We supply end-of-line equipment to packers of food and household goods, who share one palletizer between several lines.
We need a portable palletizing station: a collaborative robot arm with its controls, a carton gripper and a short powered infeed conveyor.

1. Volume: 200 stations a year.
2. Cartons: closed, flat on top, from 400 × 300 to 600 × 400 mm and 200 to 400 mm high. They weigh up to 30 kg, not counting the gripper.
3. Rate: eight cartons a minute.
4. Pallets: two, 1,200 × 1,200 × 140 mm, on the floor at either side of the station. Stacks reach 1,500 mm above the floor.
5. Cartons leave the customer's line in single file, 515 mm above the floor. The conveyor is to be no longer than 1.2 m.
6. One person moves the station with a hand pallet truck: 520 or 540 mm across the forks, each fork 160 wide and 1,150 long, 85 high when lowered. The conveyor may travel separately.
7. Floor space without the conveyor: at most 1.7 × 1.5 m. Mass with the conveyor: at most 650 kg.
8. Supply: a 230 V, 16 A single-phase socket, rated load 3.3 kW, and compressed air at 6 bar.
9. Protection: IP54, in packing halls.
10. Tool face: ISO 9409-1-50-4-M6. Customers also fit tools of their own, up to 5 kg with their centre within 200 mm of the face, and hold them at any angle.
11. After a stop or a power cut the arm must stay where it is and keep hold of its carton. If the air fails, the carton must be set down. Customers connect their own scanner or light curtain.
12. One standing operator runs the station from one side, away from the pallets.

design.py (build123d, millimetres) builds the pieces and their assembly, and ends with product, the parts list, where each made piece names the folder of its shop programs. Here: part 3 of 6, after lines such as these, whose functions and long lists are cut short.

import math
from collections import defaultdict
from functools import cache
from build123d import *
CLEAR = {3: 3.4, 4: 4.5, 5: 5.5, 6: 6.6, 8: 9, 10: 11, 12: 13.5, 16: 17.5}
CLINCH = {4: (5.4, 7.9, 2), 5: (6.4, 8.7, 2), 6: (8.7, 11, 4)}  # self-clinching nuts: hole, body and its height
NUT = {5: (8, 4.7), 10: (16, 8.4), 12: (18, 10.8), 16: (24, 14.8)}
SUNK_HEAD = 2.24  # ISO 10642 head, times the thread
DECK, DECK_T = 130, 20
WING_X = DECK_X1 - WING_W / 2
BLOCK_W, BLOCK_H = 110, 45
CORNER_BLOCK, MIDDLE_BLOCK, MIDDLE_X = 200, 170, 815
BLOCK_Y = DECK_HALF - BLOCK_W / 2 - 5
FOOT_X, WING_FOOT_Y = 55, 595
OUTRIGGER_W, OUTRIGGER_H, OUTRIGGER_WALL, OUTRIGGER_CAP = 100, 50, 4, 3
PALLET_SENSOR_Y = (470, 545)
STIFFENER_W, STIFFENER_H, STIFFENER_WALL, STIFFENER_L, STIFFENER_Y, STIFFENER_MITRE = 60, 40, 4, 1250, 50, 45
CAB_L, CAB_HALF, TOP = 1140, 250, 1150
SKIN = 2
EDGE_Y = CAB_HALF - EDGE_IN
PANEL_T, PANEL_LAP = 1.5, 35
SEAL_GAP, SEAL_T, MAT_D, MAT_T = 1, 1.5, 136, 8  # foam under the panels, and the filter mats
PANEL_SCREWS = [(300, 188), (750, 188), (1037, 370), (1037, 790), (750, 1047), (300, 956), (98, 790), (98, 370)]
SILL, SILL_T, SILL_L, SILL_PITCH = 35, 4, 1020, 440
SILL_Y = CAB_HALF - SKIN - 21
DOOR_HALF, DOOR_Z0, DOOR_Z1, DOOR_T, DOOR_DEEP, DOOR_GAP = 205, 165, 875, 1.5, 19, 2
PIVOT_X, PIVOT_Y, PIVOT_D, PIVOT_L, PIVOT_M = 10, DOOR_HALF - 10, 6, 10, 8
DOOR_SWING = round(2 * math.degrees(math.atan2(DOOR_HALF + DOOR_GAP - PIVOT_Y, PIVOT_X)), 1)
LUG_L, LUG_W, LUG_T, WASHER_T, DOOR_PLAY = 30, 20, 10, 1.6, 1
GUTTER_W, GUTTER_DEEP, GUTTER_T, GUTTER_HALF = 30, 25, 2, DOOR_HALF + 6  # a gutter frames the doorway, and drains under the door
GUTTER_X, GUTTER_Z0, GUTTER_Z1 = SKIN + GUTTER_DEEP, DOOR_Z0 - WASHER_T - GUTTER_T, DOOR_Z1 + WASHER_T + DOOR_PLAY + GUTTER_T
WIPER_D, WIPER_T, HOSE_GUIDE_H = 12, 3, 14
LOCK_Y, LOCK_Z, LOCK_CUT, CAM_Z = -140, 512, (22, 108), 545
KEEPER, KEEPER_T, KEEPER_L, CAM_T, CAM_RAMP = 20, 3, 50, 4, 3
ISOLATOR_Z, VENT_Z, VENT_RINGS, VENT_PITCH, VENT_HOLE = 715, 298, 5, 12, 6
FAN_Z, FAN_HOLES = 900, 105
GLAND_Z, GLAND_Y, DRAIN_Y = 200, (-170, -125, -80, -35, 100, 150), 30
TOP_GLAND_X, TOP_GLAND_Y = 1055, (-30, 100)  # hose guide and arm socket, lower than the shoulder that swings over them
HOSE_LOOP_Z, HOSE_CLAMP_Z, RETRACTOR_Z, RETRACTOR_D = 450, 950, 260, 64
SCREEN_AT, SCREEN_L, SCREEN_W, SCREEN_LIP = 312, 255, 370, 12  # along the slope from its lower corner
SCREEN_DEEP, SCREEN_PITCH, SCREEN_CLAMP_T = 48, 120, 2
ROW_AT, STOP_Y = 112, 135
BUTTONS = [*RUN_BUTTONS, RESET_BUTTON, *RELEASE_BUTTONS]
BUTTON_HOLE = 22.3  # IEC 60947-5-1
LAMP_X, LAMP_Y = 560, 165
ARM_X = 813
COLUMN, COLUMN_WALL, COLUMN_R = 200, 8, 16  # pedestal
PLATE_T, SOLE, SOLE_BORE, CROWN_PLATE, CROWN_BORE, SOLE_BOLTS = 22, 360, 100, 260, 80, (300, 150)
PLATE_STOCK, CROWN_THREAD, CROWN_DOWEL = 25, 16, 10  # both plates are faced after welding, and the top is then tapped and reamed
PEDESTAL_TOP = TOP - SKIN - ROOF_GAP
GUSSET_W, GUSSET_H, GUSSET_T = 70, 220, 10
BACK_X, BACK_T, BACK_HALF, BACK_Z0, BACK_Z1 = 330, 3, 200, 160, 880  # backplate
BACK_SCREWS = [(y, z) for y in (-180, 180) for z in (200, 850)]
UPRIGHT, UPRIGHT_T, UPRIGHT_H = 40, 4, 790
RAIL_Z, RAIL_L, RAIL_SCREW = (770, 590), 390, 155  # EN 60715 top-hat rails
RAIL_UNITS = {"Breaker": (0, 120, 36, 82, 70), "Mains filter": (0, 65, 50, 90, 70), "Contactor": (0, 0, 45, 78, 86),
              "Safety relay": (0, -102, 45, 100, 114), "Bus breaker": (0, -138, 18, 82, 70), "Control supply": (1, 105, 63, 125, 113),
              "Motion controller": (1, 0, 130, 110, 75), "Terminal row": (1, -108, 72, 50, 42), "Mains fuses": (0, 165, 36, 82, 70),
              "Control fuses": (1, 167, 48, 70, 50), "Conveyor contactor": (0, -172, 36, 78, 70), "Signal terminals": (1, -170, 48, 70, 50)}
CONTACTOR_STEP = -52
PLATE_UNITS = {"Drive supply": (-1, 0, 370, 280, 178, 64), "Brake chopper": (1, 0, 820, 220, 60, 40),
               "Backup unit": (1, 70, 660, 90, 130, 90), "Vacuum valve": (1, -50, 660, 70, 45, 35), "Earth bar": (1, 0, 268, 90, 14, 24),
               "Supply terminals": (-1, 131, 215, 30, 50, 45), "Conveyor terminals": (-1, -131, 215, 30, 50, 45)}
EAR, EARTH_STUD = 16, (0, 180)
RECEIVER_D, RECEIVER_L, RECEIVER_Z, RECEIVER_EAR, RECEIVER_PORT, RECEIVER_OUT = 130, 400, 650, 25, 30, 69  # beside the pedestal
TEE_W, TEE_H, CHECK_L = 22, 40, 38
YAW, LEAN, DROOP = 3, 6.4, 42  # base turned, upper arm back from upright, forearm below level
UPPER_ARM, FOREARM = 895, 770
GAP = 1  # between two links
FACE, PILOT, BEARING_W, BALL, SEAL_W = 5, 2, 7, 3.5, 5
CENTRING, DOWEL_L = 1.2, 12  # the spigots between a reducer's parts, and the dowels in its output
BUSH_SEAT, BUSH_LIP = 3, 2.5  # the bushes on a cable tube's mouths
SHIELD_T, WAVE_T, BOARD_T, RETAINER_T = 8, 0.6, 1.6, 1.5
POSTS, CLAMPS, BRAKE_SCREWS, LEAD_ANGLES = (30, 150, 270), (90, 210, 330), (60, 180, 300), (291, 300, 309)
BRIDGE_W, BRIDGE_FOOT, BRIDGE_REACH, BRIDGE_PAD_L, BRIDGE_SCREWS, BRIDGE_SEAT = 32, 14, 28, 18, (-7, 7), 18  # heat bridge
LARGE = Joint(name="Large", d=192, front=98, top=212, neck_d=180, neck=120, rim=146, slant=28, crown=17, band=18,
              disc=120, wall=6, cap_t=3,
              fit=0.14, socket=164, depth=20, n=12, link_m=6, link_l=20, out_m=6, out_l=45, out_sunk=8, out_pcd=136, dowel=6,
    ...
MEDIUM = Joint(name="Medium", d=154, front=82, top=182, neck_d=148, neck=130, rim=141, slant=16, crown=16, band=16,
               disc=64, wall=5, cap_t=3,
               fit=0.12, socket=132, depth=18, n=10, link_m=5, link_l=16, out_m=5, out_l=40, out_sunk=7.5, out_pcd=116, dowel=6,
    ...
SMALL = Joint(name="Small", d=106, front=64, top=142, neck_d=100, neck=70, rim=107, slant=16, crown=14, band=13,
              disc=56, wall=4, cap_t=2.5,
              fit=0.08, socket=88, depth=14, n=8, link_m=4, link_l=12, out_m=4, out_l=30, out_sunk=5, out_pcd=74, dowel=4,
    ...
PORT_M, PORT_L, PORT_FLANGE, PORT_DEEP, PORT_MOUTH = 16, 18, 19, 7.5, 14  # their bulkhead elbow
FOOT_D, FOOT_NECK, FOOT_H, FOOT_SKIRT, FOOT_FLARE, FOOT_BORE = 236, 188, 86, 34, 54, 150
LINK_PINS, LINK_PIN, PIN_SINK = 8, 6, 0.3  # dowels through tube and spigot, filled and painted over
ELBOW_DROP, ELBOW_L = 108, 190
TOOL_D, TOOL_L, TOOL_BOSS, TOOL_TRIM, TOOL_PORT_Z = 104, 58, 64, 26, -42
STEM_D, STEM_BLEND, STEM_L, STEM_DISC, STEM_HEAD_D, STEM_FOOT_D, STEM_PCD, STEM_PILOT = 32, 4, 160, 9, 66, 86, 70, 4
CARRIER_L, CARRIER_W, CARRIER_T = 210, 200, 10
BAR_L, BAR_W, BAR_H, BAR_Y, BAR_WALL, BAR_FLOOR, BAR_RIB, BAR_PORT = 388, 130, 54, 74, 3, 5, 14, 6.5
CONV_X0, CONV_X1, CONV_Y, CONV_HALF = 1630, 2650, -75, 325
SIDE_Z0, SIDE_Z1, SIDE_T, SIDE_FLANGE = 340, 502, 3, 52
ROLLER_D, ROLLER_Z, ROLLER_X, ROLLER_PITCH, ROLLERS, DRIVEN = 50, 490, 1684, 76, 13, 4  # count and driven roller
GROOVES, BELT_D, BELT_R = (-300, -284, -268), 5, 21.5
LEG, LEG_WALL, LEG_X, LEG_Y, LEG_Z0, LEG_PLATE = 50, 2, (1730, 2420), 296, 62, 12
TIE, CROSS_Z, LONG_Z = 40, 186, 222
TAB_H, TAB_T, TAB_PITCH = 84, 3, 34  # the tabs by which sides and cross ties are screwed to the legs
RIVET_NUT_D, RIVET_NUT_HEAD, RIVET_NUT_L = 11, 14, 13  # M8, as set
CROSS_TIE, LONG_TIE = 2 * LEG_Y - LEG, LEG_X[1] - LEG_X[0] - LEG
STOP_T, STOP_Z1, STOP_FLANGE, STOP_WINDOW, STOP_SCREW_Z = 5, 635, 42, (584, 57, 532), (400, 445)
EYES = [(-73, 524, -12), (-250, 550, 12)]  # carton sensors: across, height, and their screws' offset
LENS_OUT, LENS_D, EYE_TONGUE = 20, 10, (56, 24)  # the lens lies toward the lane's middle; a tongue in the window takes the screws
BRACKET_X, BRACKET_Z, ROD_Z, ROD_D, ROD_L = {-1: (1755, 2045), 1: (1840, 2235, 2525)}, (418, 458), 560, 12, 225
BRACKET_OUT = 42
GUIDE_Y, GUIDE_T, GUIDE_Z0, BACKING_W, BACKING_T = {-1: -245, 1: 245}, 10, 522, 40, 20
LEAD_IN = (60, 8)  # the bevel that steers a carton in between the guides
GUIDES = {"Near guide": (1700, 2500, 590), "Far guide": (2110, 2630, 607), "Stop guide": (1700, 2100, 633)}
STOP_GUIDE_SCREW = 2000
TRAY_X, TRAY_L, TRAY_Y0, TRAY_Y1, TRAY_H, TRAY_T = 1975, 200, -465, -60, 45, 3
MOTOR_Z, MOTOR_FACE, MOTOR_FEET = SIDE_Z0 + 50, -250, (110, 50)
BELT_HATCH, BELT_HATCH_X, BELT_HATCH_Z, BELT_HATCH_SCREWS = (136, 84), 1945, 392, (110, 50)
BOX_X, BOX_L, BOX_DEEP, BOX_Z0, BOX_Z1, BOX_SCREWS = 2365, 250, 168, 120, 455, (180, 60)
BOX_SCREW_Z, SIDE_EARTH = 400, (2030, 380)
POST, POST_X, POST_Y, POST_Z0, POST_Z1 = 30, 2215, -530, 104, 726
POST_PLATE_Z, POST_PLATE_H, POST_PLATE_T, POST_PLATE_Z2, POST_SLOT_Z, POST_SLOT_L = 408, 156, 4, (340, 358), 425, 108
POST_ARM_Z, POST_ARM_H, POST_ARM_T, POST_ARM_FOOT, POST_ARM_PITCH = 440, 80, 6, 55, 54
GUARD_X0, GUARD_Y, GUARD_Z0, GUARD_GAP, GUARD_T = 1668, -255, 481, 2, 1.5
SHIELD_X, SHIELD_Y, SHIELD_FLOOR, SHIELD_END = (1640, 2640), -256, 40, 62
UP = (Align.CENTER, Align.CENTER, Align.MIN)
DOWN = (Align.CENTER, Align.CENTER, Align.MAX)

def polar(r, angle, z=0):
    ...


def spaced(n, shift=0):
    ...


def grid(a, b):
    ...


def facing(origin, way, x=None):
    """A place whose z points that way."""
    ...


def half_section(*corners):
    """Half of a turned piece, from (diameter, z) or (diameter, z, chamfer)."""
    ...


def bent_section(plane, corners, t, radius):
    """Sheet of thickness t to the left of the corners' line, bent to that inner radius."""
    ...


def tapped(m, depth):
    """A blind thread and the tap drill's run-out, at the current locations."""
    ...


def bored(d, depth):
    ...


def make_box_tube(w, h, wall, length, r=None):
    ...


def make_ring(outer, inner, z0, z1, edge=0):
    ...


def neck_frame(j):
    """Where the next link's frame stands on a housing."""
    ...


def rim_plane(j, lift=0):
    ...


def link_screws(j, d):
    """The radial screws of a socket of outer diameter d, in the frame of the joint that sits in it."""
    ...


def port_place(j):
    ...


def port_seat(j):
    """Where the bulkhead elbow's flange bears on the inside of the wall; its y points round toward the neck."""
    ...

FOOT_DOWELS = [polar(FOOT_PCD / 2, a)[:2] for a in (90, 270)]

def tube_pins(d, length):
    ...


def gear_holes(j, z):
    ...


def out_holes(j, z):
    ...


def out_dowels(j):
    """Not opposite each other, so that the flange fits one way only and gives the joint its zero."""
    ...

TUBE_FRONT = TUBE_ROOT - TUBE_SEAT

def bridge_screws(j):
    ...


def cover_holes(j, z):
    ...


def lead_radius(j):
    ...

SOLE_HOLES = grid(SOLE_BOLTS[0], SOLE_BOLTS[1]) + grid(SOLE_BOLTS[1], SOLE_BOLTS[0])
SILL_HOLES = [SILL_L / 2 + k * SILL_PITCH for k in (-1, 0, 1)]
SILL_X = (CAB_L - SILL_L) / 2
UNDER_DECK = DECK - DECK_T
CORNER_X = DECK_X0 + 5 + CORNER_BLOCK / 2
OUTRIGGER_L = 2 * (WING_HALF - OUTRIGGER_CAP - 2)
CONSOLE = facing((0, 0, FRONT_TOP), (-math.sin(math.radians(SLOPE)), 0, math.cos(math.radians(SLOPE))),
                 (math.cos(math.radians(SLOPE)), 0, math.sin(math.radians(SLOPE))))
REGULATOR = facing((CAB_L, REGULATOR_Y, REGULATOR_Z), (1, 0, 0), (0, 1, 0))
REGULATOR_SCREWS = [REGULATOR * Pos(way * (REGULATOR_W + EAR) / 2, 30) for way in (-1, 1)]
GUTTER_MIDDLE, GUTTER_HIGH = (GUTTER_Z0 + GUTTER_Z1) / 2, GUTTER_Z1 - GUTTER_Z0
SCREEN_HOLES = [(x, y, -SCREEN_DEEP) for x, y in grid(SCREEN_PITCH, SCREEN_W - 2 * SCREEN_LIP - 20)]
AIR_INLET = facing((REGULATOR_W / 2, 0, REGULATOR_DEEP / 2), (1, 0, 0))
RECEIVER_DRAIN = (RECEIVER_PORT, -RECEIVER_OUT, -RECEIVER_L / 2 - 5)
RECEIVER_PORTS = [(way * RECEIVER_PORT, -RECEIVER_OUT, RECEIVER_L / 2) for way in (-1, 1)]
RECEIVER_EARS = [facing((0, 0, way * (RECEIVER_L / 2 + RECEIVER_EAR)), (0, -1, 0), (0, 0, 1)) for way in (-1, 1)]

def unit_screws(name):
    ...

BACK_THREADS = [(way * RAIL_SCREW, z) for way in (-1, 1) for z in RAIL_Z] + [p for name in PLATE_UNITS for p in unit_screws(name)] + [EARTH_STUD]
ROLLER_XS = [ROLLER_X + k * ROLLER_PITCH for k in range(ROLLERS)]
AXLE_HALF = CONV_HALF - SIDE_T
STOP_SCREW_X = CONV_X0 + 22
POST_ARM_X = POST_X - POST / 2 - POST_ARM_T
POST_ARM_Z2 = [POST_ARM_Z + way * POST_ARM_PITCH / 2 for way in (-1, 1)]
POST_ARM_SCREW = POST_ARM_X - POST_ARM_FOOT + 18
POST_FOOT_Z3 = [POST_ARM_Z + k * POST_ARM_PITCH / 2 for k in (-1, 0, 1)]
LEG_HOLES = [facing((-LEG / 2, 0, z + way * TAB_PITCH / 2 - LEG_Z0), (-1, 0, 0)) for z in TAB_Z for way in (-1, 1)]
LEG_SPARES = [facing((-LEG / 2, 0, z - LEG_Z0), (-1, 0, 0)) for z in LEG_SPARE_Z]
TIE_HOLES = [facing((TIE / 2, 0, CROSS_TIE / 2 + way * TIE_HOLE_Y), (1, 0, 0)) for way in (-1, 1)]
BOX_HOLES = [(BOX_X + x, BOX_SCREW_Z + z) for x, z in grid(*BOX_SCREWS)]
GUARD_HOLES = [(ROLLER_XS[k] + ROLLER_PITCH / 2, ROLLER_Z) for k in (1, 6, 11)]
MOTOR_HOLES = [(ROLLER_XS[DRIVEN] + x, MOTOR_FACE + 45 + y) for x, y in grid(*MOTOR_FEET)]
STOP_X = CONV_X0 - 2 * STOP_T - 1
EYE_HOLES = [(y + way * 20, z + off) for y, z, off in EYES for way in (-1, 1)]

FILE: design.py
def make_end_stop():
    half, w, h, z = CONV_HALF + STOP_T, *STOP_WINDOW
    corners = [(CONV_X0 + STOP_FLANGE - 7, half), (STOP_X, half), (STOP_X, -half), (CONV_X0 + STOP_FLANGE - 7, -half)]
    with BuildPart() as stop:
        extrude(bent_section(Plane.XY.offset(SIDE_Z0), corners, STOP_T, STOP_T), STOP_Z1 - SIDE_Z0, dir=(0, 0, 1))
        with Locations((STOP_X, 0, z)):
            Box(2 * STOP_T, w, h, mode=Mode.SUBTRACT)
        with Locations(*[(STOP_X, y, z + off * 1.5) for y, z, off in EYES]):
            Box(STOP_T, *EYE_TONGUE, align=(Align.MIN, Align.CENTER, Align.CENTER))
        with Locations(*[facing((STOP_SCREW_X, half, z), (0, 1, 0)) for z in STOP_SCREW_Z]):
            bored(CLEAR[6] + 0.4, 2 * half)
        with Locations(*[facing((STOP_X, y, z), (-1, 0, 0)) for y, z in EYE_HOLES]):
            bored(4, STOP_T)
        with Locations(*[facing((STOP_X, side * y, 475), (-1, 0, 0)) for side in (-1, 1) for y in (240, 265)]):
            bored(6, STOP_T)  # spare places for a sensor
    return stop.part


def make_carton_sensor():
    with BuildPart() as sensor:
        Box(62, 36, 20, align=UP)
        chamfer(sensor.edges().group_by(Axis.Z)[-1], 2)
        with Locations(*[(x, y, 20) for x, y in grid(40, 24)]):
            bored(CLEAR[4], 20)
        with Locations(facing((31, 0, 10), (1, 0, 0))):
            Cylinder(7, 16, align=UP)
        with Locations((-LENS_OUT, 0, 0)):
            Cylinder(LENS_D / 2, 2, align=DOWN)
    return sensor.part


def make_leg():
    with BuildPart() as leg:
        add(make_box_tube(LEG, LEG, LEG_WALL, SIDE_Z0 - LEG_Z0))
        with Locations(*LEG_HOLES):
            CounterSinkHole(RIVET_NUT_D / 2, RIVET_NUT_HEAD / 2, LEG_WALL + 1, 90)
        with Locations(*LEG_SPARES):
            bored(CLEAR[8], LEG_WALL)
    return leg.part


def make_leg_tab():
    with BuildPart() as tab:
        with BuildSketch():
            Rectangle(LEG, TAB_H)
            with GridLocations(0, TAB_PITCH, 1, 2):
                Circle(CLEAR[8] / 2, mode=Mode.SUBTRACT)
        extrude(amount=TAB_T)
    return tab.part


def make_rivet_nut():
    body = RIVET_NUT_D - 0.1
    with BuildPart() as nut:
        revolve(half_section((8, 0, 0.5), (RIVET_NUT_HEAD, 0), (body, (body - RIVET_NUT_HEAD) / 2), (body, -RIVET_NUT_L, 0.4), (8, -RIVET_NUT_L)), Axis.Z)
    return nut.part


def make_leg_plate():
    with BuildPart() as plate:
        with BuildSketch():
            RectangleRounded(LEG - 1, LEG - 1, 4)
            Circle(6, mode=Mode.SUBTRACT)
        extrude(amount=LEG_PLATE)
    return plate.part


def make_cross_tie():
    with BuildPart() as tie:
        add(make_box_tube(TIE, TIE, LEG_WALL, CROSS_TIE))
        with Locations(*TIE_HOLES):
            bored(CLEAR[6], TIE)
    return tie.part


def make_long_tie():
    return make_box_tube(TIE, TIE, LEG_WALL, LONG_TIE)


def make_motor_tray():
    x0, x1 = TRAY_X - TRAY_L / 2, TRAY_X + TRAY_L / 2
    low, bend = SIDE_Z0 - TRAY_H, 2 * TRAY_T + 0.5
    with BuildPart() as tray:
        extrude(bent_section(Plane.XZ.offset(-TRAY_Y1), [(x1, low), (x1, SIDE_Z0), (x0, SIDE_Z0), (x0, low)], TRAY_T, TRAY_T),
                TRAY_Y1 - TRAY_Y0 - bend, dir=(0, -1, 0))
        extrude(bent_section(Plane.YZ.offset(x0 + bend), [(TRAY_Y1, SIDE_Z0), (TRAY_Y0, SIDE_Z0), (TRAY_Y0, low)], TRAY_T, TRAY_T),
                TRAY_L - 2 * bend, dir=(1, 0, 0))
        with Locations(*[(x, y, SIDE_Z0) for x, y in MOTOR_HOLES]):
            bored(CLINCH[6][0], TRAY_T)
    return tray.part


def make_belt_hatch():
    with BuildPart() as hatch:
        with BuildSketch():
            RectangleRounded(*BELT_HATCH, 3)
            with Locations(*grid(*BELT_HATCH_SCREWS)):
                Circle(CLEAR[6] / 2, mode=Mode.SUBTRACT)
        extrude(amount=SIDE_T)
    return hatch.part


def make_belt_guard():
    """An angle over the rollers' grooved ends, notched for their screws."""
    top = ROLLER_Z + ROLLER_D / 2 + GUARD_GAP
    with BuildPart() as guard:
        extrude(bent_section(Plane.YZ.offset(GUARD_X0), [(-CONV_HALF, GUARD_Z0), (-CONV_HALF, top), (GUARD_Y, top)], GUARD_T, GUARD_T),
                CONV_X1 - GUARD_X0, dir=(1, 0, 0))
        with Locations((GUARD_X0, GUARD_Y, top)):
            Box(GUARD_X0 - SHIELD_X[0], SHIELD_END + 3, GUARD_T, align=(Align.MAX, Align.MAX, Align.MIN))  # runs on inside the end stop
        with BuildSketch(Plane.XZ.offset(CONV_HALF)):
            with Locations(*[(x, ROLLER_Z - 8) for x in ROLLER_XS]):
                SlotCenterToCenter(16, 17, rotation=90)
            with Locations(*GUARD_HOLES):
                Circle(3.5)
        extrude(amount=GUARD_T, mode=Mode.SUBTRACT)
    return guard.part


def make_belt_shield():
    """Shuts the belts in from inside and below; the rollers drop into its slots"""
    (x0, x1), t, bend = SHIELD_X, GUARD_T, 2 * GUARD_T + 0.5
    low, top, end = SIDE_Z0 + SIDE_T, ROLLER_Z + ROLLER_D / 2, SHIELD_Y - SHIELD_END
    with BuildPart() as shield:
        extrude(bent_section(Plane.XY.offset(low + 2 * bend), [(x1, end), (x1, SHIELD_Y), (x0, SHIELD_Y), (x0, end)], t, t), top - low - 2 * bend, dir=(0, 0, 1))
        extrude(bent_section(Plane.YZ.offset(x0 + bend), [(SHIELD_Y - SHIELD_FLOOR, low), (SHIELD_Y, low), (SHIELD_Y, top)], t, t), x1 - x0 - 2 * bend, dir=(1, 0, 0))
        with BuildSketch(Plane.XZ.offset(-SHIELD_Y)):
            with Locations(*[(x, top) for x in ROLLER_XS]):
                SlotCenterToCenter(ROLLER_D, ROLLER_D + 2 * GUARD_GAP, rotation=90)
            with Locations((ROLLER_XS[DRIVEN], MOTOR_Z)):
                Circle(ROLLER_D / 2 + GUARD_GAP)  # the pulley's way in, covered by the gearmotor
            with Locations(*BOX_HOLES):
                Circle(5)  # the key's way to the control box's screws
            with Locations((BOX_X, BOX_SCREW_Z)):
                Circle(10)
        extrude(amount=t, mode=Mode.SUBTRACT)
    return shield.part


def belt_grooves(places):
    with Locations(*[(0, 0, z) for z in places]):
        Torus(BELT_R, BELT_D / 2 + 0.02, mode=Mode.SUBTRACT)
        add(make_ring(ROLLER_D + 2, 2 * BELT_R, -BELT_D / 2 - 0.5, BELT_D / 2 + 0.5), mode=Mode.SUBTRACT)


def make_roller_shell():
    end = AXLE_HALF - 4
    with BuildPart() as shell:
        revolve(half_section((12.1, -end), (ROLLER_D, -end, 1), (ROLLER_D, end, 1), (12.1, end), (12.1, end - 14), (ROLLER_D - 5, end - 14),
                             (ROLLER_D - 5, GROOVES[-1] + 10), (12.1, GROOVES[-1] + 10)), Axis.Z)
        belt_grooves(GROOVES)
    return shell.part


def make_roller_axle():
    with BuildPart() as axle:
        Cylinder(6, 2 * AXLE_HALF)
        with Locations(*[(0, 0, end * (AXLE_HALF - 1.9)) for end in (-1, 1)]):
            Cylinder(8, 3.8)
        with Locations(*[facing((0, 0, end * AXLE_HALF), (0, 0, end)) for end in (-1, 1)]):
            bored(8, 16)
    return axle.part


def make_round_belt(span):
    with BuildPart() as belt:
        with BuildLine():
            Line((0, -BELT_R), (span, -BELT_R))
            ThreePointArc((span, -BELT_R), (span + BELT_R, 0), (span, BELT_R))
            Line((span, BELT_R), (0, BELT_R))
            ThreePointArc((0, BELT_R), (-BELT_R, 0), (0, -BELT_R))
        with BuildSketch(Plane.YZ):
            with Locations((-BELT_R, 0)):
                Circle(BELT_D / 2)
        sweep()
    return belt.part


def make_gearmotor():
    """Along z from its face; the foot is toward -y"""
    drop = MOTOR_Z - SIDE_Z0
    with BuildPart() as motor:
        with BuildSketch():
            RectangleRounded(90, 90, 8)
        extrude(amount=65)
        Cylinder(44, 175, align=UP)
        with Locations((0, 3 - drop, 45)):
            Box(MOTOR_FEET[0] + 20, 6, MOTOR_FEET[1] + 24)
        with Locations(*[facing((x, 6 - drop, 45 + z), (0, 1, 0)) for x, z in grid(*MOTOR_FEET)]):
            bored(CLEAR[6], 6)
        Cylinder(7.55, 20, align=UP, mode=Mode.SUBTRACT)
    return motor.part


def make_motor_pulley():
    groove = GROOVES[-1] - MOTOR_FACE
    with BuildPart() as pulley:
        with Locations((0, 0, groove)):
            Cylinder(ROLLER_D / 2, 16)
            Cylinder(7.5, 19.9 - groove, align=UP)
        belt_grooves([groove])
    return pulley.part


def make_guide_bracket():
    """y points away from the conveyor's side."""
    out, top = BRACKET_OUT, ROD_Z + 22
    with BuildPart() as bracket:
        with BuildSketch(Plane.YZ):
            Polygon((0, 400), (22, 400), (out + 18, 500), (out + 18, top), (out - 18, top), (out - 18, 505), (0, 476), align=None)
        extrude(amount=22, both=True)
        chamfer(bracket.edges().group_by(Axis.Z)[-1], 3)
        with Locations(*[facing((0, 70, z), (0, 1, 0)) for z in BRACKET_Z]):
            CounterBoreHole(CLEAR[6] / 2, 6, 62, 70)
        with Locations(facing((0, 70, ROD_Z), (0, 1, 0))):
            bored(ROD_D + 0.1, 70)
        with Locations((0, out, top)):
            bored(8, 22)
    return bracket.part


def make_star_knob():
    with BuildPart() as knob:
        with BuildSketch(Plane.XY.offset(36)):
            Circle(25)
            with PolarLocations(29, 6):
                Circle(9, mode=Mode.SUBTRACT)
        extrude(amount=14)
        with Locations((0, 0, 20)):
            Cylinder(10, 16, align=UP)
        Cylinder(4, 20, align=UP)
    return knob.part


def make_guide_rod():
    with BuildPart() as rod:
        Cylinder(ROD_D / 2, ROD_L, align=UP)
        with Locations(facing((0, 0, 0), (0, 0, -1))):
            tapped(6, 12)
    return rod.part


def guide_screws(name):
    return {"Near guide": BRACKET_X[-1], "Far guide": BRACKET_X[1][1:], "Stop guide": (BRACKET_X[1][0], STOP_GUIDE_SCREW)}[name]


def lead_in(name):
    """The plane of the bevel at a guide's entry, from where it leaves the running face."""
    way, (x0, x1, top) = -1 if name == "Near guide" else 1, GUIDES[name]
    return Plane((x1 - LEAD_IN[0], (GUIDE_Z0 + top) / 2, GUIDE_T * (way > 0)), z_dir=(LEAD_IN[1], 0, way * LEAD_IN[0]))


def make_guide(name, bevel=True):
    """x and y of the strip are x and z of the conveyor; the cartons run on its face at z = 0 or on the other."""
    x0, x1, top = GUIDES[name]
    with BuildPart() as guide:
        with BuildSketch():
            with Locations(((x0 + x1) / 2, (GUIDE_Z0 + top) / 2)):
                RectangleRounded(x1 - x0, top - GUIDE_Z0, 3)
        extrude(amount=GUIDE_T)
        way = -1 if name == "Near guide" else 1
        with Locations(*[facing((x, ROD_Z, GUIDE_T * (way > 0)), (0, 0, way)) for x in guide_screws(name)]):
            CounterSinkHole(CLEAR[6] / 2, 3 * SUNK_HEAD, GUIDE_T, 90)
        if bevel:
            split(bisect_by=lead_in(name), keep=Keep.BOTTOM)
    return guide.part


def backing_span(side):
    first, last = ("Near guide", "Near guide") if side < 0 else ("Stop guide", "Far guide")
    return GUIDES[first][0], GUIDES[last][1]


def rail_outline():
    """A 20 x 40 profile with six T-slots, 6 wide."""
    half = [(0, 3), (1.8, 3), (1.8, 5.5), (3.3, 5.5), (6, 2.8)]
    slot = [(deep, -wide) for deep, wide in half] + half[::-1]
    face = lambda out, end, middles: [(out, 1 - end), *[(out - deep, m + wide) for m in middles for deep, wide in slot], (out, end - 1)]
    corner = face(BACKING_W / 2, BACKING_T / 2, (0,)) + [(-v, u) for u, v in face(BACKING_T / 2, BACKING_W / 2, (-BACKING_W / 4, BACKING_W / 4))]
    return corner + [(-u, -v) for u, v in corner]


def make_guide_rail(side):
    x0, x1 = backing_span(side)
    with BuildPart() as rail:
        with BuildSketch(Plane.YZ.offset(x0)):
            with Locations((ROD_Z, BACKING_T / 2)):
                Polygon(*rail_outline(), align=None)
        extrude(amount=x1 - x0)
        with Locations(*[(x, ROD_Z, BACKING_T) for x in BRACKET_X[side]]):
            bored(CLEAR[6], BACKING_T)
        if side > 0:
            with Locations((STOP_GUIDE_SCREW, ROD_Z, BACKING_T)):
                bored(6, BACKING_T)
    return rail.part


BOX_STOP, BOX_KNOB, BOX_GLAND_X, BOX_GLAND_Z = (70, -95), (-75, -40), (-50, -10), 22


def make_control_box():
    """Its back lies at y = 0."""
    high = BOX_Z1 - BOX_Z0
    with BuildPart() as box:
        Box(BOX_L, BOX_DEEP, high, align=(Align.CENTER, Align.MAX, Align.MIN))
        fillet(box.edges().filter_by(Axis.Z), 4)
        with Locations((0, -1.5, 1.5)):
            Box(BOX_L - 3, BOX_DEEP - 3, high - 3, align=(Align.CENTER, Align.MAX, Align.MIN), mode=Mode.SUBTRACT)
        with Locations((0, -BOX_DEEP, 16)):
            Box(BOX_L - 34, 6, high - 58, align=(Align.CENTER, Align.CENTER, Align.MIN), mode=Mode.SUBTRACT)  # doorway
        with Locations((0, -BOX_DEEP, high)):
            Box(BOX_L - 8, 6, 24, align=(Align.CENTER, Align.MAX, Align.MAX))  # drip edge
        with Locations(*[facing((x - BOX_X, 0, z - BOX_Z0), (0, 1, 0)) for x, z in BOX_HOLES]):
            Cylinder(7, 10, align=DOWN)
            bored(6, 10)
        with Locations(facing((0, 0, BOX_SCREW_Z - BOX_Z0), (0, 1, 0)), *[facing((x, 0, BOX_GLAND_Z), (0, 1, 0)) for x in BOX_GLAND_X]):
            bored(20, 2)
        with Locations((*BOX_STOP, high)):
            bored(BUTTON_HOLE, 2)
    return box.part


def make_cable_bush():
    """Lines a hole of the motor's lead"""
    with BuildPart() as bush:
        revolve(half_section((10, 2, 0.5), (24, 2), (24, 0), (20.8, 0), (20.8, -SIDE_T - 4, 0.5), (10, -SIDE_T - 4, 0.5)), Axis.Z)
    return bush.part


def make_box_door():
    with BuildPart() as door:
        with Locations((0, -BOX_DEEP, 4)):
            Box(BOX_L - 10, 4, BOX_Z1 - BOX_Z0 - 34, align=(Align.CENTER, Align.MAX, Align.MIN))
        with Locations((0, -BOX_DEEP, 5.5)):
            Box(BOX_L - 13, 2.5, BOX_Z1 - BOX_Z0 - 37, align=(Align.CENTER, Align.MAX, Align.MIN), mode=Mode.SUBTRACT)
    return door.part


def make_box_hinge():
    with BuildPart() as hinge:
        Box(14, 10, 36, align=(Align.CENTER, Align.MAX, Align.CENTER))
        fillet(hinge.edges().filter_by(Axis.Z).group_by(Axis.Y)[0], 4)
    return hinge.part


def make_box_latch():
    with BuildPart() as latch:
        Box(8, 80, 30, align=(Align.MAX, Align.CENTER, Align.CENTER))
        fillet(latch.edges().filter_by(Axis.X), 4)
    return latch.part


def make_box_knob():
    with BuildPart() as knob:
        revolve(half_section((0, 0), (40, 0), (40, 8), (22, 8), (22, 24), (36, 24), (34, 44, 2), (0, 44)), Axis.Z)
    return knob.part


def make_speed_controller():
    with BuildPart() as unit:
        Box(100, 70, 120, align=(Align.CENTER, Align.MAX, Align.MIN))
    return unit.part


def post_outline():
    """A 30 x 30 profile with a T-slot in each face."""
    h = POST / 2
    face = [(h, -h + 1), (h, -4), (h - 2, -4), (h - 2, -7.5), (h - 4, -7.5), (h - 8, -4), (h - 8, 4), (h - 4, 7.5), (h - 2, 7.5), (h - 2, 4), (h, 4), (h, h - 1)]
    return [(x * c - y * s, x * s + y * c) for c, s in ((1, 0), (0, 1), (-1, 0), (0, -1)) for x, y in face]


def make_sensor_post():
    with BuildPart() as post:
        with BuildSketch():
            Polygon(*post_outline(), align=None)
        extrude(amount=POST_Z1 - POST_Z0)
        with Locations(*[facing((-POST / 2, 0, z - POST_Z0), (-1, 0, 0)) for z in POST_ARM_Z2]):
            bored(6, POST)
        with Locations(*[facing((0, -POST / 2, z - POST_Z0), (0, -1, 0)) for z in POST_PLATE_Z2]):
            bored(6, POST)
    return post.part


def make_post_plate():
    with BuildPart() as plate:
        with BuildSketch():
            RectangleRounded(POST, POST_PLATE_H, 2)
            with Locations(*[(0, z - POST_PLATE_Z) for z in POST_PLATE_Z2]):
                Circle(CLEAR[6] / 2, mode=Mode.SUBTRACT)
            with Locations((0, POST_SLOT_Z - POST_PLATE_Z)):
                SlotOverall(POST_SLOT_L, CLEAR[8], rotation=90, mode=Mode.SUBTRACT)
        extrude(amount=POST_PLATE_T)
    return plate.part


def make_post_arm():
    corners = [(POST_ARM_X + POST_ARM_T, POST_Y - POST / 2), (POST_ARM_X + POST_ARM_T, -CONV_HALF), (POST_ARM_X - POST_ARM_FOOT, -CONV_HALF)]
    with BuildPart() as arm:
        extrude(bent_section(Plane.XY.offset(POST_ARM_Z), corners, POST_ARM_T, POST_ARM_T), POST_ARM_H / 2, both=True)
        with Locations(*[facing((POST_ARM_X, POST_Y, z), (-1, 0, 0)) for z in POST_ARM_Z2],
                       *[facing((POST_ARM_SCREW, -CONV_HALF - POST_ARM_T, z), (0, -1, 0)) for z in POST_FOOT_Z3]):
            bored(CLEAR[6] + 0.4, POST_ARM_T)
    return arm.part


# ================================================================ where each copy goes, and in which order
PLACES, BODIES, JOINS = defaultdict(list), defaultdict(list), []
ORDER, JOINTS, COUPLES, DRIVES = [], [], [], []
X, Y, Z = Vector(1, 0, 0), Vector(0, 1, 0), Vector(0, 0, 1)
HERE = Location()


def point(frame, p=(0, 0, 0)):
    return [round(v, 3) for v in (frame * Pos(*p)).position]


def toward(frame, way=Z):
    return [round(v, 6) for v in (frame * Pos(*way)).position - frame.position]


def copy_of(name, at, body="station"):
    PLACES[name].append(at)
    copy = f"{name}-{len(PLACES[name])}"
    BODIES[body].append(copy)
    return copy


def step(steps, copies, way, travel, **how):
    steps.append({"put": copies, "from": list(way), "travel": travel, **how})


def put(steps, name, at, way=Z, travel=60, body="station", to=(), by="weld", **how):
    """One copy, brought in from that way of its own frame, and joined to others."""
    copy = copy_of(name, at, body)
    step(steps, [copy], toward(at, way), travel, **how)
    JOINS.extend([copy, other, by] for other in to)
    return copy


def reach_in(steps, name, at, way, travel, *then, body="station"):
    """A copy inside an enclosure: its way out is along its own frame, then by these moves."""
    copy = copy_of(name, at, body)
    steps.append({"put": [copy], "path": [[round(v * travel, 3) for v in toward(at, way)], *map(list, then)]})
    return copy


def drive_in(steps, name, places, body="station", travel=70):
    """Screws and the like, each along its own z; those that are parallel go in at one step. Screws are set with threadlocker."""
    ways = defaultdict(list)
    for at in places:
        ways[tuple(v + 0 for v in toward(at))].append(copy_of(name, at, body))
    for way, copies in ways.items():
        step(steps, copies, way, travel)
    return [c for copies in ways.values() for c in copies]


def clinch(steps, m, places, sheet):
    JOINS.extend([nut, sheet, "press"] for nut in drive_in(steps, f"Clinch nut M{m}", places, travel=15))


def stud_and_lug(steps, at, host, body="station", lug="Earth lug"):
    put(steps, "Weld stud", at, Z, 20, body, [host])
    put(steps, lug, at * Pos(0, 0, 1), Z, 20, body)
    put(steps, "Nut M5", at * Pos(0, 0, 2), Z, 20, body)


def unit(steps, parts, way, travel):
    """The parts of a bought unit, (name, place, body) each, at one step."""
    copies = [copy_of(*part) for part in parts]
    step(steps, copies, way, travel)
    return copies


def bring(steps, name, group, way, travel):
    steps.append({"group": name, "steps": group})
    step(steps, ["@" + name], way, travel)


def flipped(at):
    return at * Rot(180, 0, 0)


def upright_sheet(y):
    """A sheet whose x and y are x and z of the station, from y toward the viewer."""
    return facing((0, y, 0), -Y, X)


def levelling_foot(name, pad, m, at, under):
    group = []
    unit(group, [(name, at, "station"), (pad, at, "station")], Z, 60)
    put(group, f"Nut M{m}", at * Pos(0, 0, under - NUT[m][1]), travel=90)
    bring(ORDER, f"{name} {len(PLACES[name])}", group, -Z, 80)


# Welded studs for the earth straps, the door's stay and the hose's retractor; x points along the wire
STUDS = {"door": facing((DOOR_T, 150, 560), X, -Z), "shell": facing((CAB_L - SKIN, -190, 400), -X, Y),
         "pedestal": facing((ARM_X - COLUMN / 2, -50, 420), -X, -Z),
         **{side: facing((450, side * (CAB_HALF + SEAL_GAP), 420), Y * -side, -Z) for side in (-1, 1)},
         "stay": facing((DOOR_T, 100, 240), X, -Y), "anchor": facing((GUTTER_X - 8, -120, GUTTER_Z0 + GUTTER_W), Z, Y),
         "retractor": facing((ARM_X + COLUMN / 2, -45, RETRACTOR_Z), X, Z)}
HOSE_CLAMP = Pos(ARM_X + COLUMN / 2, TOP_GLAND_Y[0], HOSE_CLAMP_Z)
RECEIVER = Pos(ARM_X, -COLUMN / 2, RECEIVER_Z)
RECEIVER_TEE, RECEIVER_FLOOR = RECEIVER * Pos(*RECEIVER_PORTS[1]), flipped(RECEIVER * Pos(*RECEIVER_DRAIN))
PRESSURE_SWITCH = RECEIVER_TEE * facing((TEE_W / 2, 0, TEE_H / 2), X)


def build_base():
    deck = put(ORDER, "Deck", Pos(0, 0, UNDER_DECK))
    for side in (-1, 1):
        put(ORDER, "Stiffener", facing((100, side * STIFFENER_Y, UNDER_DECK - STIFFENER_H / 2), X, Y * side), Y * -side, to=[deck])
        put(ORDER, "Corner block", Pos(CORNER_X, side * BLOCK_Y, UNDER_DECK), -Z, to=[deck])
        put(ORDER, "Middle block", Pos(MIDDLE_X, side * BLOCK_Y, UNDER_DECK), -Z, to=[deck])
    beam_at = Pos(WING_X, 0, UNDER_DECK - OUTRIGGER_H / 2)
    beam = put(ORDER, "Outrigger", beam_at * upright_sheet(OUTRIGGER_L / 2), -Y, to=[deck])
    for side in (-1, 1):
        put(ORDER, "Outrigger cap", beam_at * facing((0, side * OUTRIGGER_L / 2, 0), Y * side, X), to=[beam])
    back = BACK_X + BACK_T
    for at, way in ((Pos(back, -BACK_HALF, DECK), Z), (flipped(Pos(back, BACK_HALF, DECK + UPRIGHT_H)), -Z)):
        upright = put(ORDER, "Upright", at, way, to=[deck])
        clinch(ORDER, 6, [facing((back + UPRIGHT_T, y, z), X) for y, z in BACK_SCREWS if y * way.Z < 0], upright)
    for side in (-1, 1):
        levelling_foot("Levelling foot", "Foot pad", 16, Pos(FOOT_X, side * BLOCK_Y), UNDER_DECK - BLOCK_H)
        levelling_foot("Wing foot", "Wing foot pad", 16, Pos(WING_X, side * WING_FOOT_Y), UNDER_DECK - OUTRIGGER_H)
        levelling_foot("Steady foot", "Steady foot pad", 10, Pos(MIDDLE_X, side * BLOCK_Y), UNDER_DECK - BLOCK_H)
    drive_in(ORDER, "Pallet sensor", [beam_at * facing((-OUTRIGGER_W / 2, side * y, 0), -X) for side in (-1, 1) for y in PALLET_SENSOR_Y])

    group, floor = [], DECK + PLATE_T
    sole = put(group, "Pedestal sole", Pos(ARM_X, 0, DECK))
    column = put(group, "Pedestal column", Pos(ARM_X, 0, floor), to=[sole])
    for a in spaced(4):
        put(group, "Gusset", Pos(ARM_X, 0, floor) * Rot(0, 0, a) * Pos(COLUMN / 2, 0, 0) * upright_sheet(GUSSET_T / 2), X + Y, 100, to=[sole, column])
    top = put(group, "Pedestal top", Pos(ARM_X, 0, PEDESTAL_TOP - PLATE_T), to=[column])
    for x, y in FOOT_DOWELS:
        put(group, "Dowel 8x20", Pos(ARM_X + x, y, PEDESTAL_TOP - CROWN_DOWEL), to=[top], by="press")
    stud_and_lug(group, STUDS["pedestal"], column)
    stud_and_lug(group, STUDS["retractor"], column, lug="Hose retractor")
    put(group, "Hose clamp", HOSE_CLAMP, X, to=[column], by="glue")
    for ear in RECEIVER_EARS:
        put(group, "Weld stud", RECEIVER * ear, Z, 20, to=[column])
    put(group, "Top seal", Pos(ARM_X, 0, PEDESTAL_TOP), to=[top], by="glue")
    bring(ORDER, "pedestal", group, Z, 100)
    drive_in(ORDER, "Cap screw M12x40", [Pos(ARM_X + x, y, floor) for x, y in SOLE_HOLES])


def on_backplate(side, y, z, out=0):
    return facing((BACK_X + (BACK_T if side > 0 else 0) + side * out, y, z), X * side, Y * side)


def build_switchgear():
    group = []
    plate = put(group, "Backplate", facing((BACK_X, 0, 0), X, Y))
    behind = [p for name, (side, *size) in PLATE_UNITS.items() if side > 0 for p in unit_screws(name)]
    clinch(group, 5, [on_backplate(-1 if p in behind else 1, *p) for p in BACK_THREADS], plate)
    rails = [put(group, "Mounting rail", on_backplate(-1, 0, z)) for z in RAIL_Z]
    drive_in(group, "Cap screw M5x8", [on_backplate(-1, way * RAIL_SCREW, z, 1) for z in RAIL_Z for way in (-1, 1)])
    for name, (rail, y, *size) in RAIL_UNITS.items():
        for k in range(2 if name == "Contactor" else 1):
            put(group, name, on_backplate(-1, y + k * CONTACTOR_STEP, RAIL_Z[rail]), to=[rails[rail]], by="snap")
    for name, (side, y, z, *size) in PLATE_UNITS.items():
        put(group, name, on_backplate(side, y, z))
        drive_in(group, "Cap screw M5x8", [on_backplate(side, *p, 2) for p in unit_screws(name)])
    put(group, "Earth lug", on_backplate(-1, *EARTH_STUD))
    drive_in(group, "Cap screw M5x8", [on_backplate(-1, *EARTH_STUD, 1)])
    bring(ORDER, "switchgear", group, -X, 100)
    drive_in(ORDER, "Cap screw M6x12", [on_backplate(-1, y, z) for y, z in BACK_SCREWS])


def stop_button(steps, at, t, *way_out):
    unit(steps, [("Stop collar", at, "station"), ("Stop head", at, "station")], toward(at), 40)
    reach_in(steps, "Stop contacts", at * Pos(0, 0, -t), -Z, 20, *way_out)


TOP_GLANDS = [Pos(TOP_GLAND_X, y, TOP) for y in TOP_GLAND_Y]
REAR_GLANDS = [facing((CAB_L, y, GLAND_Z), X) for y in GLAND_Y]
DRAIN_COCK = facing((CAB_L, DRAIN_Y, GLAND_Z), X, Y)
LOCK = facing((0, LOCK_Y, LOCK_Z), -X, -Y)
ISOLATOR = facing((0, 0, ISOLATOR_Z), -X, -Y)

def build_cabinet():
    group, inner = [], CAB_HALF - SKIN
    front = put(group, "Console skin", HERE)
    gutter = []
    for name, out, across in (("Door sill", -Z, GUTTER_HIGH), ("Door head", Z, GUTTER_HIGH), ("Door jamb", -Y, 2 * GUTTER_HALF), ("Door jamb", Y, 2 * GUTTER_HALF)):
        at = facing(Vector(GUTTER_X, 0, GUTTER_MIDDLE) + out * (across - GUTTER_W) / 2, X.cross(out), out)
        gutter.append(put(group, name, at, -Y, to=[front, *gutter[:2] * (name == "Door jamb")]))
    lugs = [Pos(SKIN, PIVOT_Y, GUTTER_Z0 - LUG_T), Pos(SKIN, PIVOT_Y, GUTTER_Z1)]
    for at, host in zip(lugs, gutter):
        put(group, "Hinge lug", at, X, to=[front, host])
    keeper = Pos(GUTTER_X + KEEPER_T, GUTTER_W + KEEPER_T - GUTTER_HALF, CAM_Z - KEEPER_L / 2) * Rot(0, 0, 180)
    put(group, "Door keeper", keeper, -X, to=[gutter[2]])
    stud_and_lug(group, STUDS["anchor"], gutter[0], lug="Stay eye")
    rear = put(group, "Rear skin", HERE, X, to=[front])
    stud_and_lug(group, STUDS["shell"], rear)
    clinch(group, 5, [flipped(at * Pos(0, 0, -SKIN)) for at in REGULATOR_SCREWS], rear)
    for side in (-1, 1):
        tube = put(group, "Edge tube", Pos(0, side * EDGE_Y, 0), Y * side, to=[front, rear])
        wall = []
        frame = put(wall, "Side frame", upright_sheet(side * (CAB_HALF - SKIN / 2) + SKIN / 2))
        put(wall, "Sill", facing((CAB_L / 2 + side * SILL_L / 2, side * inner, DECK), X * -side, Y * -side), X, to=[frame])
        clinch(wall, 4, [facing((x, side * inner, z), Y * -side) for x, z in PANEL_SCREWS], frame)
        bring(group, f"side wall {side + 1}", wall, Y * side, 80)
        JOINS.append([frame, tube, "weld"])

    screen, below = CONSOLE * Pos(SCREEN_AT, 0), Z * -TOP  # the shell is fitted out from below
    case, glass = unit(group, [("Touch screen", screen, "station"), ("Screen glass", screen, "station")], toward(screen), 70)
    JOINS.append([glass, case, "glue"])
    for a in (0, 180):
        reach_in(group, "Screen clamp", screen * Rot(0, 0, a), -Z, 50, below)
    for p in SCREEN_HOLES:
        reach_in(group, "Button screw M4x8", flipped(screen * Pos(*p) * Pos(0, 0, -SCREEN_CLAMP_T)), Z, 20, below)
    stop_button(group, CONSOLE * Pos(ROW_AT, STOP_Y), SKIN, below)
    buttons = [CONSOLE * Pos(*p) for p in BUTTONS]
    lamps = [Pos(LAMP_X, side * LAMP_Y, TOP) for side in (-1, 1)]
    drive_in(group, "Push button", buttons)
    for at in lamps:
        unit(group, [("Lamp base", at, "station"), ("Lamp dome", at, "station")], Z, 40)
    for at in buttons + lamps:
        reach_in(group, "Panel nut", at * Pos(0, 0, -SKIN), -Z, 40, below)
    unit(group, [("Hose guide", TOP_GLANDS[0], "station"), ("Hose wiper", TOP_GLANDS[0] * Pos(0, 0, HOSE_GUIDE_H), "station")], Z, 60)
    put(group, "Arm socket", TOP_GLANDS[1])
    drive_in(group, "Cable gland", REAR_GLANDS)
    put(group, "Drain cock", DRAIN_COCK)
    for at in [*TOP_GLANDS, *REAR_GLANDS, DRAIN_COCK]:
        reach_in(group, "Gland nut", flipped(at * Pos(0, 0, -SKIN)), Z, 20, below)
    fan = facing((CAB_L, 0, FAN_Z), X, Y)
    reach_in(group, "Fan", flipped(fan * Pos(0, 0, -SKIN)), Z, 30, below)
    drive_in(group, "Button screw M4x12", [fan * Pos(*p) for p in grid(FAN_HOLES, FAN_HOLES)])
    put(group, "Filter mat", fan, to=[rear], by="glue")
    put(group, "Filter regulator", REGULATOR)
    drive_in(group, "Cap screw M5x8", [at * Pos(0, 0, 2) for at in REGULATOR_SCREWS])
    put(group, "Check valve", REGULATOR * AIR_INLET)

    door = []
    leaf = put(door, "Door", HERE, body="door")
    stud_and_lug(door, STUDS["door"], leaf, "door")
    stud_and_lug(door, STUDS["stay"], leaf, "door", "Stay eye")
    put(door, "Door seal", HERE, X, 40, "door", [leaf], "glue")
    put(door, "Filter mat", facing((DOOR_T, 0, VENT_Z), X), body="door", to=[leaf], by="glue")
    spindle = LOCK * Pos(0, CAM_Z - LOCK_Z)
    unit(door, [("Lock body", LOCK, "door"), ("Lock handle", spindle, "lock")], -X, 50)
    put(door, "Lock clamp", LOCK, -Z, 40, "door")
    unit(door, [("Isolator plate", ISOLATOR, "door"), ("Isolator knob", ISOLATOR, "door")], -X, 40)
    put(door, "Isolator switch", ISOLATOR * Pos(0, 0, -DOOR_T), -Z, 30, "door")
    bring(group, "door", door, -X, 120)
    for z in (DOOR_Z0 - WASHER_T, DOOR_Z1):
        put(group, "Door washer", Pos(PIVOT_X, PIVOT_Y, z), -X, 30)
    for pin in (flipped(lugs[0] * Pos(PIVOT_X - SKIN, 0, 0)), lugs[1] * Pos(PIVOT_X - SKIN, 0, LUG_T)):
        reach_in(group, "Pivot screw", pin, Z, LUG_T + PIVOT_L + 0.5, X * 60, below)
    reach_in(group, "Lock cam", spindle, -Z, 20, below, body="lock")
    bring(ORDER, "cabinet", group, Z, 1100)  # onto a bead of sealant
    for x in SILL_HOLES:
        for side in (-1, 1):
            reach_in(ORDER, "Cap screw M8x20", Pos(SILL_X + x, side * SILL_Y, DECK + SILL_T), Z, 130, Y * side * 300)
    JOINTS.append({"name": "door", "type": "hinge", "on": "station", "moves": "door", "at": [PIVOT_X, PIVOT_Y, DOOR_Z0], "axis": [0, 0, -1],
                   "range": [0, DOOR_SWING], "after": {"lock": 90}, "holds_by": ["Lock cam-1", "Door keeper-1"]})
    JOINTS.append({"name": "lock", "type": "hinge", "on": "door", "moves": "lock", "at": point(spindle), "axis": [1, 0, 0],
                   "range": [0, 90], "holds_by": ["Lock handle-1", "Lock body-1"]})


def close_cabinet():
    group = []
    put(group, "Air receiver", RECEIVER)
    put(group, "Receiver fitting", RECEIVER * Pos(*RECEIVER_PORTS[0]))
    put(group, "Receiver fitting", RECEIVER_FLOOR)
    put(group, "Receiver tee", RECEIVER_TEE)
    put(group, "Pressure switch", PRESSURE_SWITCH)
    bring(ORDER, "receiver", group, -Y, 200)
    drive_in(ORDER, "Nut M5", [RECEIVER * ear * Pos(0, 0, 4) for ear in RECEIVER_EARS], travel=200)
    for side in (-1, 1):
        group, inside = [], CAB_HALF + SEAL_GAP
        panel = put(group, "Side panel", upright_sheet(side * (inside + PANEL_T / 2) + PANEL_T / 2))
        put(group, "Panel gasket", upright_sheet(side * (inside - SEAL_T / 2) + SEAL_T / 2), Z * side, to=[panel], by="glue")
        stud_and_lug(group, STUDS[side], panel)
        bring(ORDER, f"side panel {side + 1}", group, Y * side, 60)
        drive_in(ORDER, "Button screw M4x8", [facing((x, side * (inside + PANEL_T), z), Y * side) for x, z in PANEL_SCREWS])
    step(ORDER, [copy_of("Mains plug", MAINS_PLUG), copy_of("Air plug", AIR_PLUG)], Y, 100)


def build_joint(name, j, at, out, case, output, housing, gears, port=False):
    """The steps that build one joint. Its housing stands at "at" on the body "case", its output at "out" on the body "output"."""
    steps, size, rotor, m = [], j.name, name + " rotor", j.small_m
    front, rear = toward(at, -Z), toward(at)
    level = lambda z: at * Pos(0, 0, z)
    circle = lambda r, angles, z: [at * Pos(*polar(r, a, z)) for a in angles]
    shared = "Small" if j is SMALL else "Large"

    motor_case = put(steps, f"{size} motor case", at, body=case)
    bearing = lambda z, way: unit(steps, [(f"{shared} bearing outer", level(z), case), (f"{shared} bearing inner", level(z), rotor)], way, 110)
    outer, inner = bearing(j.bearing0, front)
    JOINS.append([outer, motor_case, "press"])
    stator = put(steps, f"{size} stator", at, Z, 70, case, [motor_case], "glue")
    group = []
    shaft = put(group, f"{size} rotor shaft", at, body=rotor)
    magnets = put(group, f"{size} rotor", at, Z, 90, rotor, [shaft], "glue")
    bring(steps, rotor, group, rear, 120)
    # Both rings of the front bearing are held both ways; the rear bearing and the cable tube's bearing float.
    steps.append({"put": [copy_of(f"{shared} snap ring", level(j.bearing0), rotor)], "in_place": "opened"})
    group = []
    cover = put(group, f"{shared} bearing cover", level(j.cover0), body=case)
    put(group, f"{shared} grease seal", level(j.cover0), -Z, 20, case, [cover], "press")
    bring(steps, name + " cover", group, front, 70)
    drive_in(steps, f"Cap screw M{m}x16", [at * hole for hole in cover_holes(j, j.cover0)], case)
    JOINS.extend([ring, shaft, "press"] for ring in (inner, bearing(j.case1 - PILOT, rear)[1]))
    put(steps, f"{shared} wave washer", level(j.case1 - PILOT + BEARING_W), Z, 50, case)
    shield = put(steps, f"{size} end shield", at, Z, 50, case)
    JOINS.extend([bush, shield, "press"] for bush in drive_in(steps, "Lead bush" if j is SMALL else "Large lead bush", circle(lead_radius(j), LEAD_ANGLES, j.shield1), case))
    drive_in(steps, f"Cap screw M{m}x16", circle(j.clamp_r, CLAMPS, j.shield1), case)
    if port:  # the elbow, with its hose pushed home, goes into the empty housing from inside
        group = []
        shell = put(group, housing, at, body=case)
        reach_in(group, "Hose port", at * port_seat(j), -Z, PORT_L + 2, Vector(*rear) * 100, body=case)
        put(group, "Port nut", at * port_place(j), Z, 30, case)
        bring(steps, name + " housing", group, rear, j.top)
    else:
        shell = put(steps, housing, at, Z, j.top, case)

    group = []
    flexspline, wave = unit(group, [(f"{gears} flexspline", at, case), (f"{gears} wave generator", at, rotor)], front, 60)
    unit(group, [(f"{size} output bearing outer", at, case), (f"{size} output bearing inner", out, output)], front, 60)
    rigid = put(group, f"{gears} circular spline", out, -Z, 40, output)
    bring(steps, name + " reducer", group, front, 70)
    JOINS.append([wave, shaft, "press"])
    drive_in(steps, f"Cap screw M{j.gear_m}x{j.gear_l}", [flipped(at * Pos(*p)) for p in gear_holes(j, j.ring0)], case, 80)
    put(steps, f"{size} output seal", at, -Z, 20, case, [shell], "press")
    group = []
    flange = put(group, f"{size} output flange", out, body=output)
    tube = put(group, f"{size} cable tube", out, Z, 30, output, [flange], "press")
    put(group, f"{shared} nose seal", out * Pos(0, 0, FACE + PILOT - SEAL_W), Z, j.tube1, output, [flange], "press")
    put(group, f"{shared} tube bush", flipped(out * Pos(0, 0, TUBE_FRONT - BUSH_SEAT)), Z, 30, output, [tube], "glue")
    dowels = drive_in(group, f"Dowel {j.dowel}x{DOWEL_L}", [out * Pos(*p) * Pos(0, 0, -DOWEL_L / 2) for p in out_dowels(j)], output, 20)
    JOINS.extend([dowel, flange, "press"] for dowel in dowels)
    bring(steps, name + " output", group, front, j.tube1 + 10)
    drive_in(steps, f"Cap screw M{j.out_m}x{j.out_l}", [flipped(out * Pos(*p)) for p in out_holes(j, j.out_sunk - GAP - j.depth)], output)

    unit(steps, [(f"{size} brake", level(j.shield1), case), (f"{size} brake disc", level(j.shield1), rotor)], rear, 110)
    drive_in(steps, f"Cap screw M{m}x{j.brake_l + 9}", circle(j.brake_pcd / 2, BRAKE_SCREWS, j.shield1 + j.brake_l), case)
    # The hub, the output ring and the rear bush lie against shoulders in a light retaining compound, and are pulled off to change board or brake.
    group, seat = [], level(j.motor_ring)
    hub = put(group, f"{shared} encoder hub", seat, body=rotor)
    outer, inner = unit(group, [(f"{shared} tube bearing outer", seat, rotor), (f"{shared} tube bearing inner", seat, output)], rear, 20)
    put(group, f"{shared} motor encoder", seat, Z, 20, rotor, [hub], "glue")
    bring(steps, name + " hub", group, rear, 70)
    JOINS.extend([[outer, hub, "press"], [hub, shaft, "glue"]])
    if j.bridge_x:
        foot = at * Pos(j.bridge_x, 0, j.shield1)
        bridge = put(steps, "Heat bridge", foot, Z, 70, case)
        drive_in(steps, "Cap screw M4x25", [at * Pos(*p) * Pos(0, 0, BRIDGE_SEAT) for p in bridge_screws(j)], case)
        put(steps, "Heat pad", foot, Z, 70, case, [bridge], "glue")
    drive_in(steps, f"Standoff M{m}x{j.post}", circle(j.post_r, POSTS, j.shield1), case)
    group = []
    board = put(group, f"{shared} drive board", level(j.board), body=case)
    for reader in (flipped(at * Pos(0, 3 - j.encoder / 2, j.board)), at * Pos(0, 3 - j.encoder / 2, j.board + BOARD_T)):
        put(group, "Encoder reader", reader, Z, 10, case, [board], "solder")
    bring(steps, name + " board", group, rear, 70)
    put(steps, f"{shared} output encoder", out * Pos(0, 0, j.output_ring), Z, 60, output, [tube], "glue")
    put(steps, f"{shared} tube bush", out * Pos(0, 0, j.tube1 + BUSH_SEAT), Z, 60, output, [tube], "glue")
    drive_in(steps, f"Standoff M{m}x{j.upper_post}", circle(j.post_r, POSTS, j.board + BOARD_T), case)
    put(steps, f"{size} cable plate", level(j.retainer), body=case)
    gasket = copy_of(f"{size} cap gasket", at * rim_plane(j).location, case)
    step(steps, [gasket], rear, 110)
    JOINS.append([gasket, shell, "glue"])
    put(steps, f"{size} cap", at, Z, 110, case)
    drive_in(steps, f"Cap screw M{m}x{3 * m if j is not SMALL else 10}", circle(j.post_r, POSTS, j.retainer + RETAINER_T + j.cap_t), case)

    ratio, rated, peak, speed = AXES[name]
    on, moves = (output, case) if name in ("base", "shoulder") else (case, output)
    JOINTS.append({"name": name, "type": "hinge", "on": on, "moves": moves, "at": point(at), "axis": rear, "range": [-180, 180]})
    JOINTS.append({"name": rotor, "type": "hinge", "on": case, "moves": rotor, "at": point(at), "axis": rear})
    COUPLES.append({"follows": rotor, "drive": name, "ratio": (ratio + 1) * (1 if on == case else -1), "unit": True,
                    "between": [wave, rigid if on == case else flexspline]})
    DRIVES.append({"joint": name, "by": [stator, magnets], "rated": rated, "peak": peak, "speed": speed, "brake": True})
    return steps


# Ratio, rated and peak N m, degrees a second: the motor's torque at 75%, or the reducer's average or peak limit where that is less.
# The controller holds the shoulder to 1,120 N m, under the 1,127 of the base's output bearing.
AXES = {"base": (100, 510, 900, 180), "shoulder": (160, 815, 1147, 120), "elbow": (160, 430, 840, 150),
        "wrist pitch": (80, 75, 178, 210), "wrist roll": (80, 75, 178, 210), "tool turn": (80, 75, 178, 210)}

OUT1 = Pos(ARM_X, 0, PEDESTAL_TOP + FOOT_H + GAP)
J1 = OUT1 * Rot(0, 0, YAW)
OUT2 = J1 * neck_frame(LARGE)
J2 = OUT2 * Rot(0, 0, 180 - LEAN)
J3 = J2 * Pos(0, UPPER_ARM, LARGE.front - MEDIUM.front) * Rot(0, 0, 180)
OUT3 = J3 * Rot(0, 0, LEAN + DROOP)
J4 = OUT3 * facing((FOREARM, 0, SMALL.front - ELBOW_DROP), -Z, -Y)
OUT4 = J4 * Rot(0, 0, 180 + DROOP)
J5 = OUT4 * neck_frame(SMALL).inverse()
OUT5 = J5 * Rot(0, 0, -90)
J6 = OUT5 * neck_frame(SMALL).inverse()
OUT6 = J6 * Rot(0, 0, -90)
FLANGE = OUT6 * Pos(0, 0, -TOOL_BOSS)
CARRIER = FLANGE * Pos(0, 0, -STEM_L - CARRIER_T)
HOSE_Y = CARRIER * facing((140, 22, 140), (-1, 0.3, 0.55), (0.55, 0, 1))
MAINS_PLUG, AIR_PLUG = facing((1130, 580, 28), -X), facing((1090, 640, 9), -X)  # on the floor
BARS = [CARRIER * Pos(0, side * BAR_Y, -BAR_H / 2) for side in (-1, 1)]


def couple_link(j, frame, body, band, d=None):
    """The radial screws of a socket, and the band over them. A steel trim is opened; a rubber band waits on the neck and is rolled on"""
    drive_in(ORDER, f"Sunk screw M{j.link_m}x{j.link_l}", [frame * at for at in link_screws(j, d or j.neck_d)], body, 30)
    copy = copy_of(band, frame, body)
    ORDER.append({"put": [copy], "in_place": "opened"})
    return copy


def pin_link(steps, tube, at, d, length, body):
    places = [at * pin * Pos(0, 0, -PIN_SINK - DOWEL_L) for pin in tube_pins(d, length)]
    JOINS.extend([pin, tube, "press"] for pin in drive_in(steps, "Link dowel", places, body, 20))
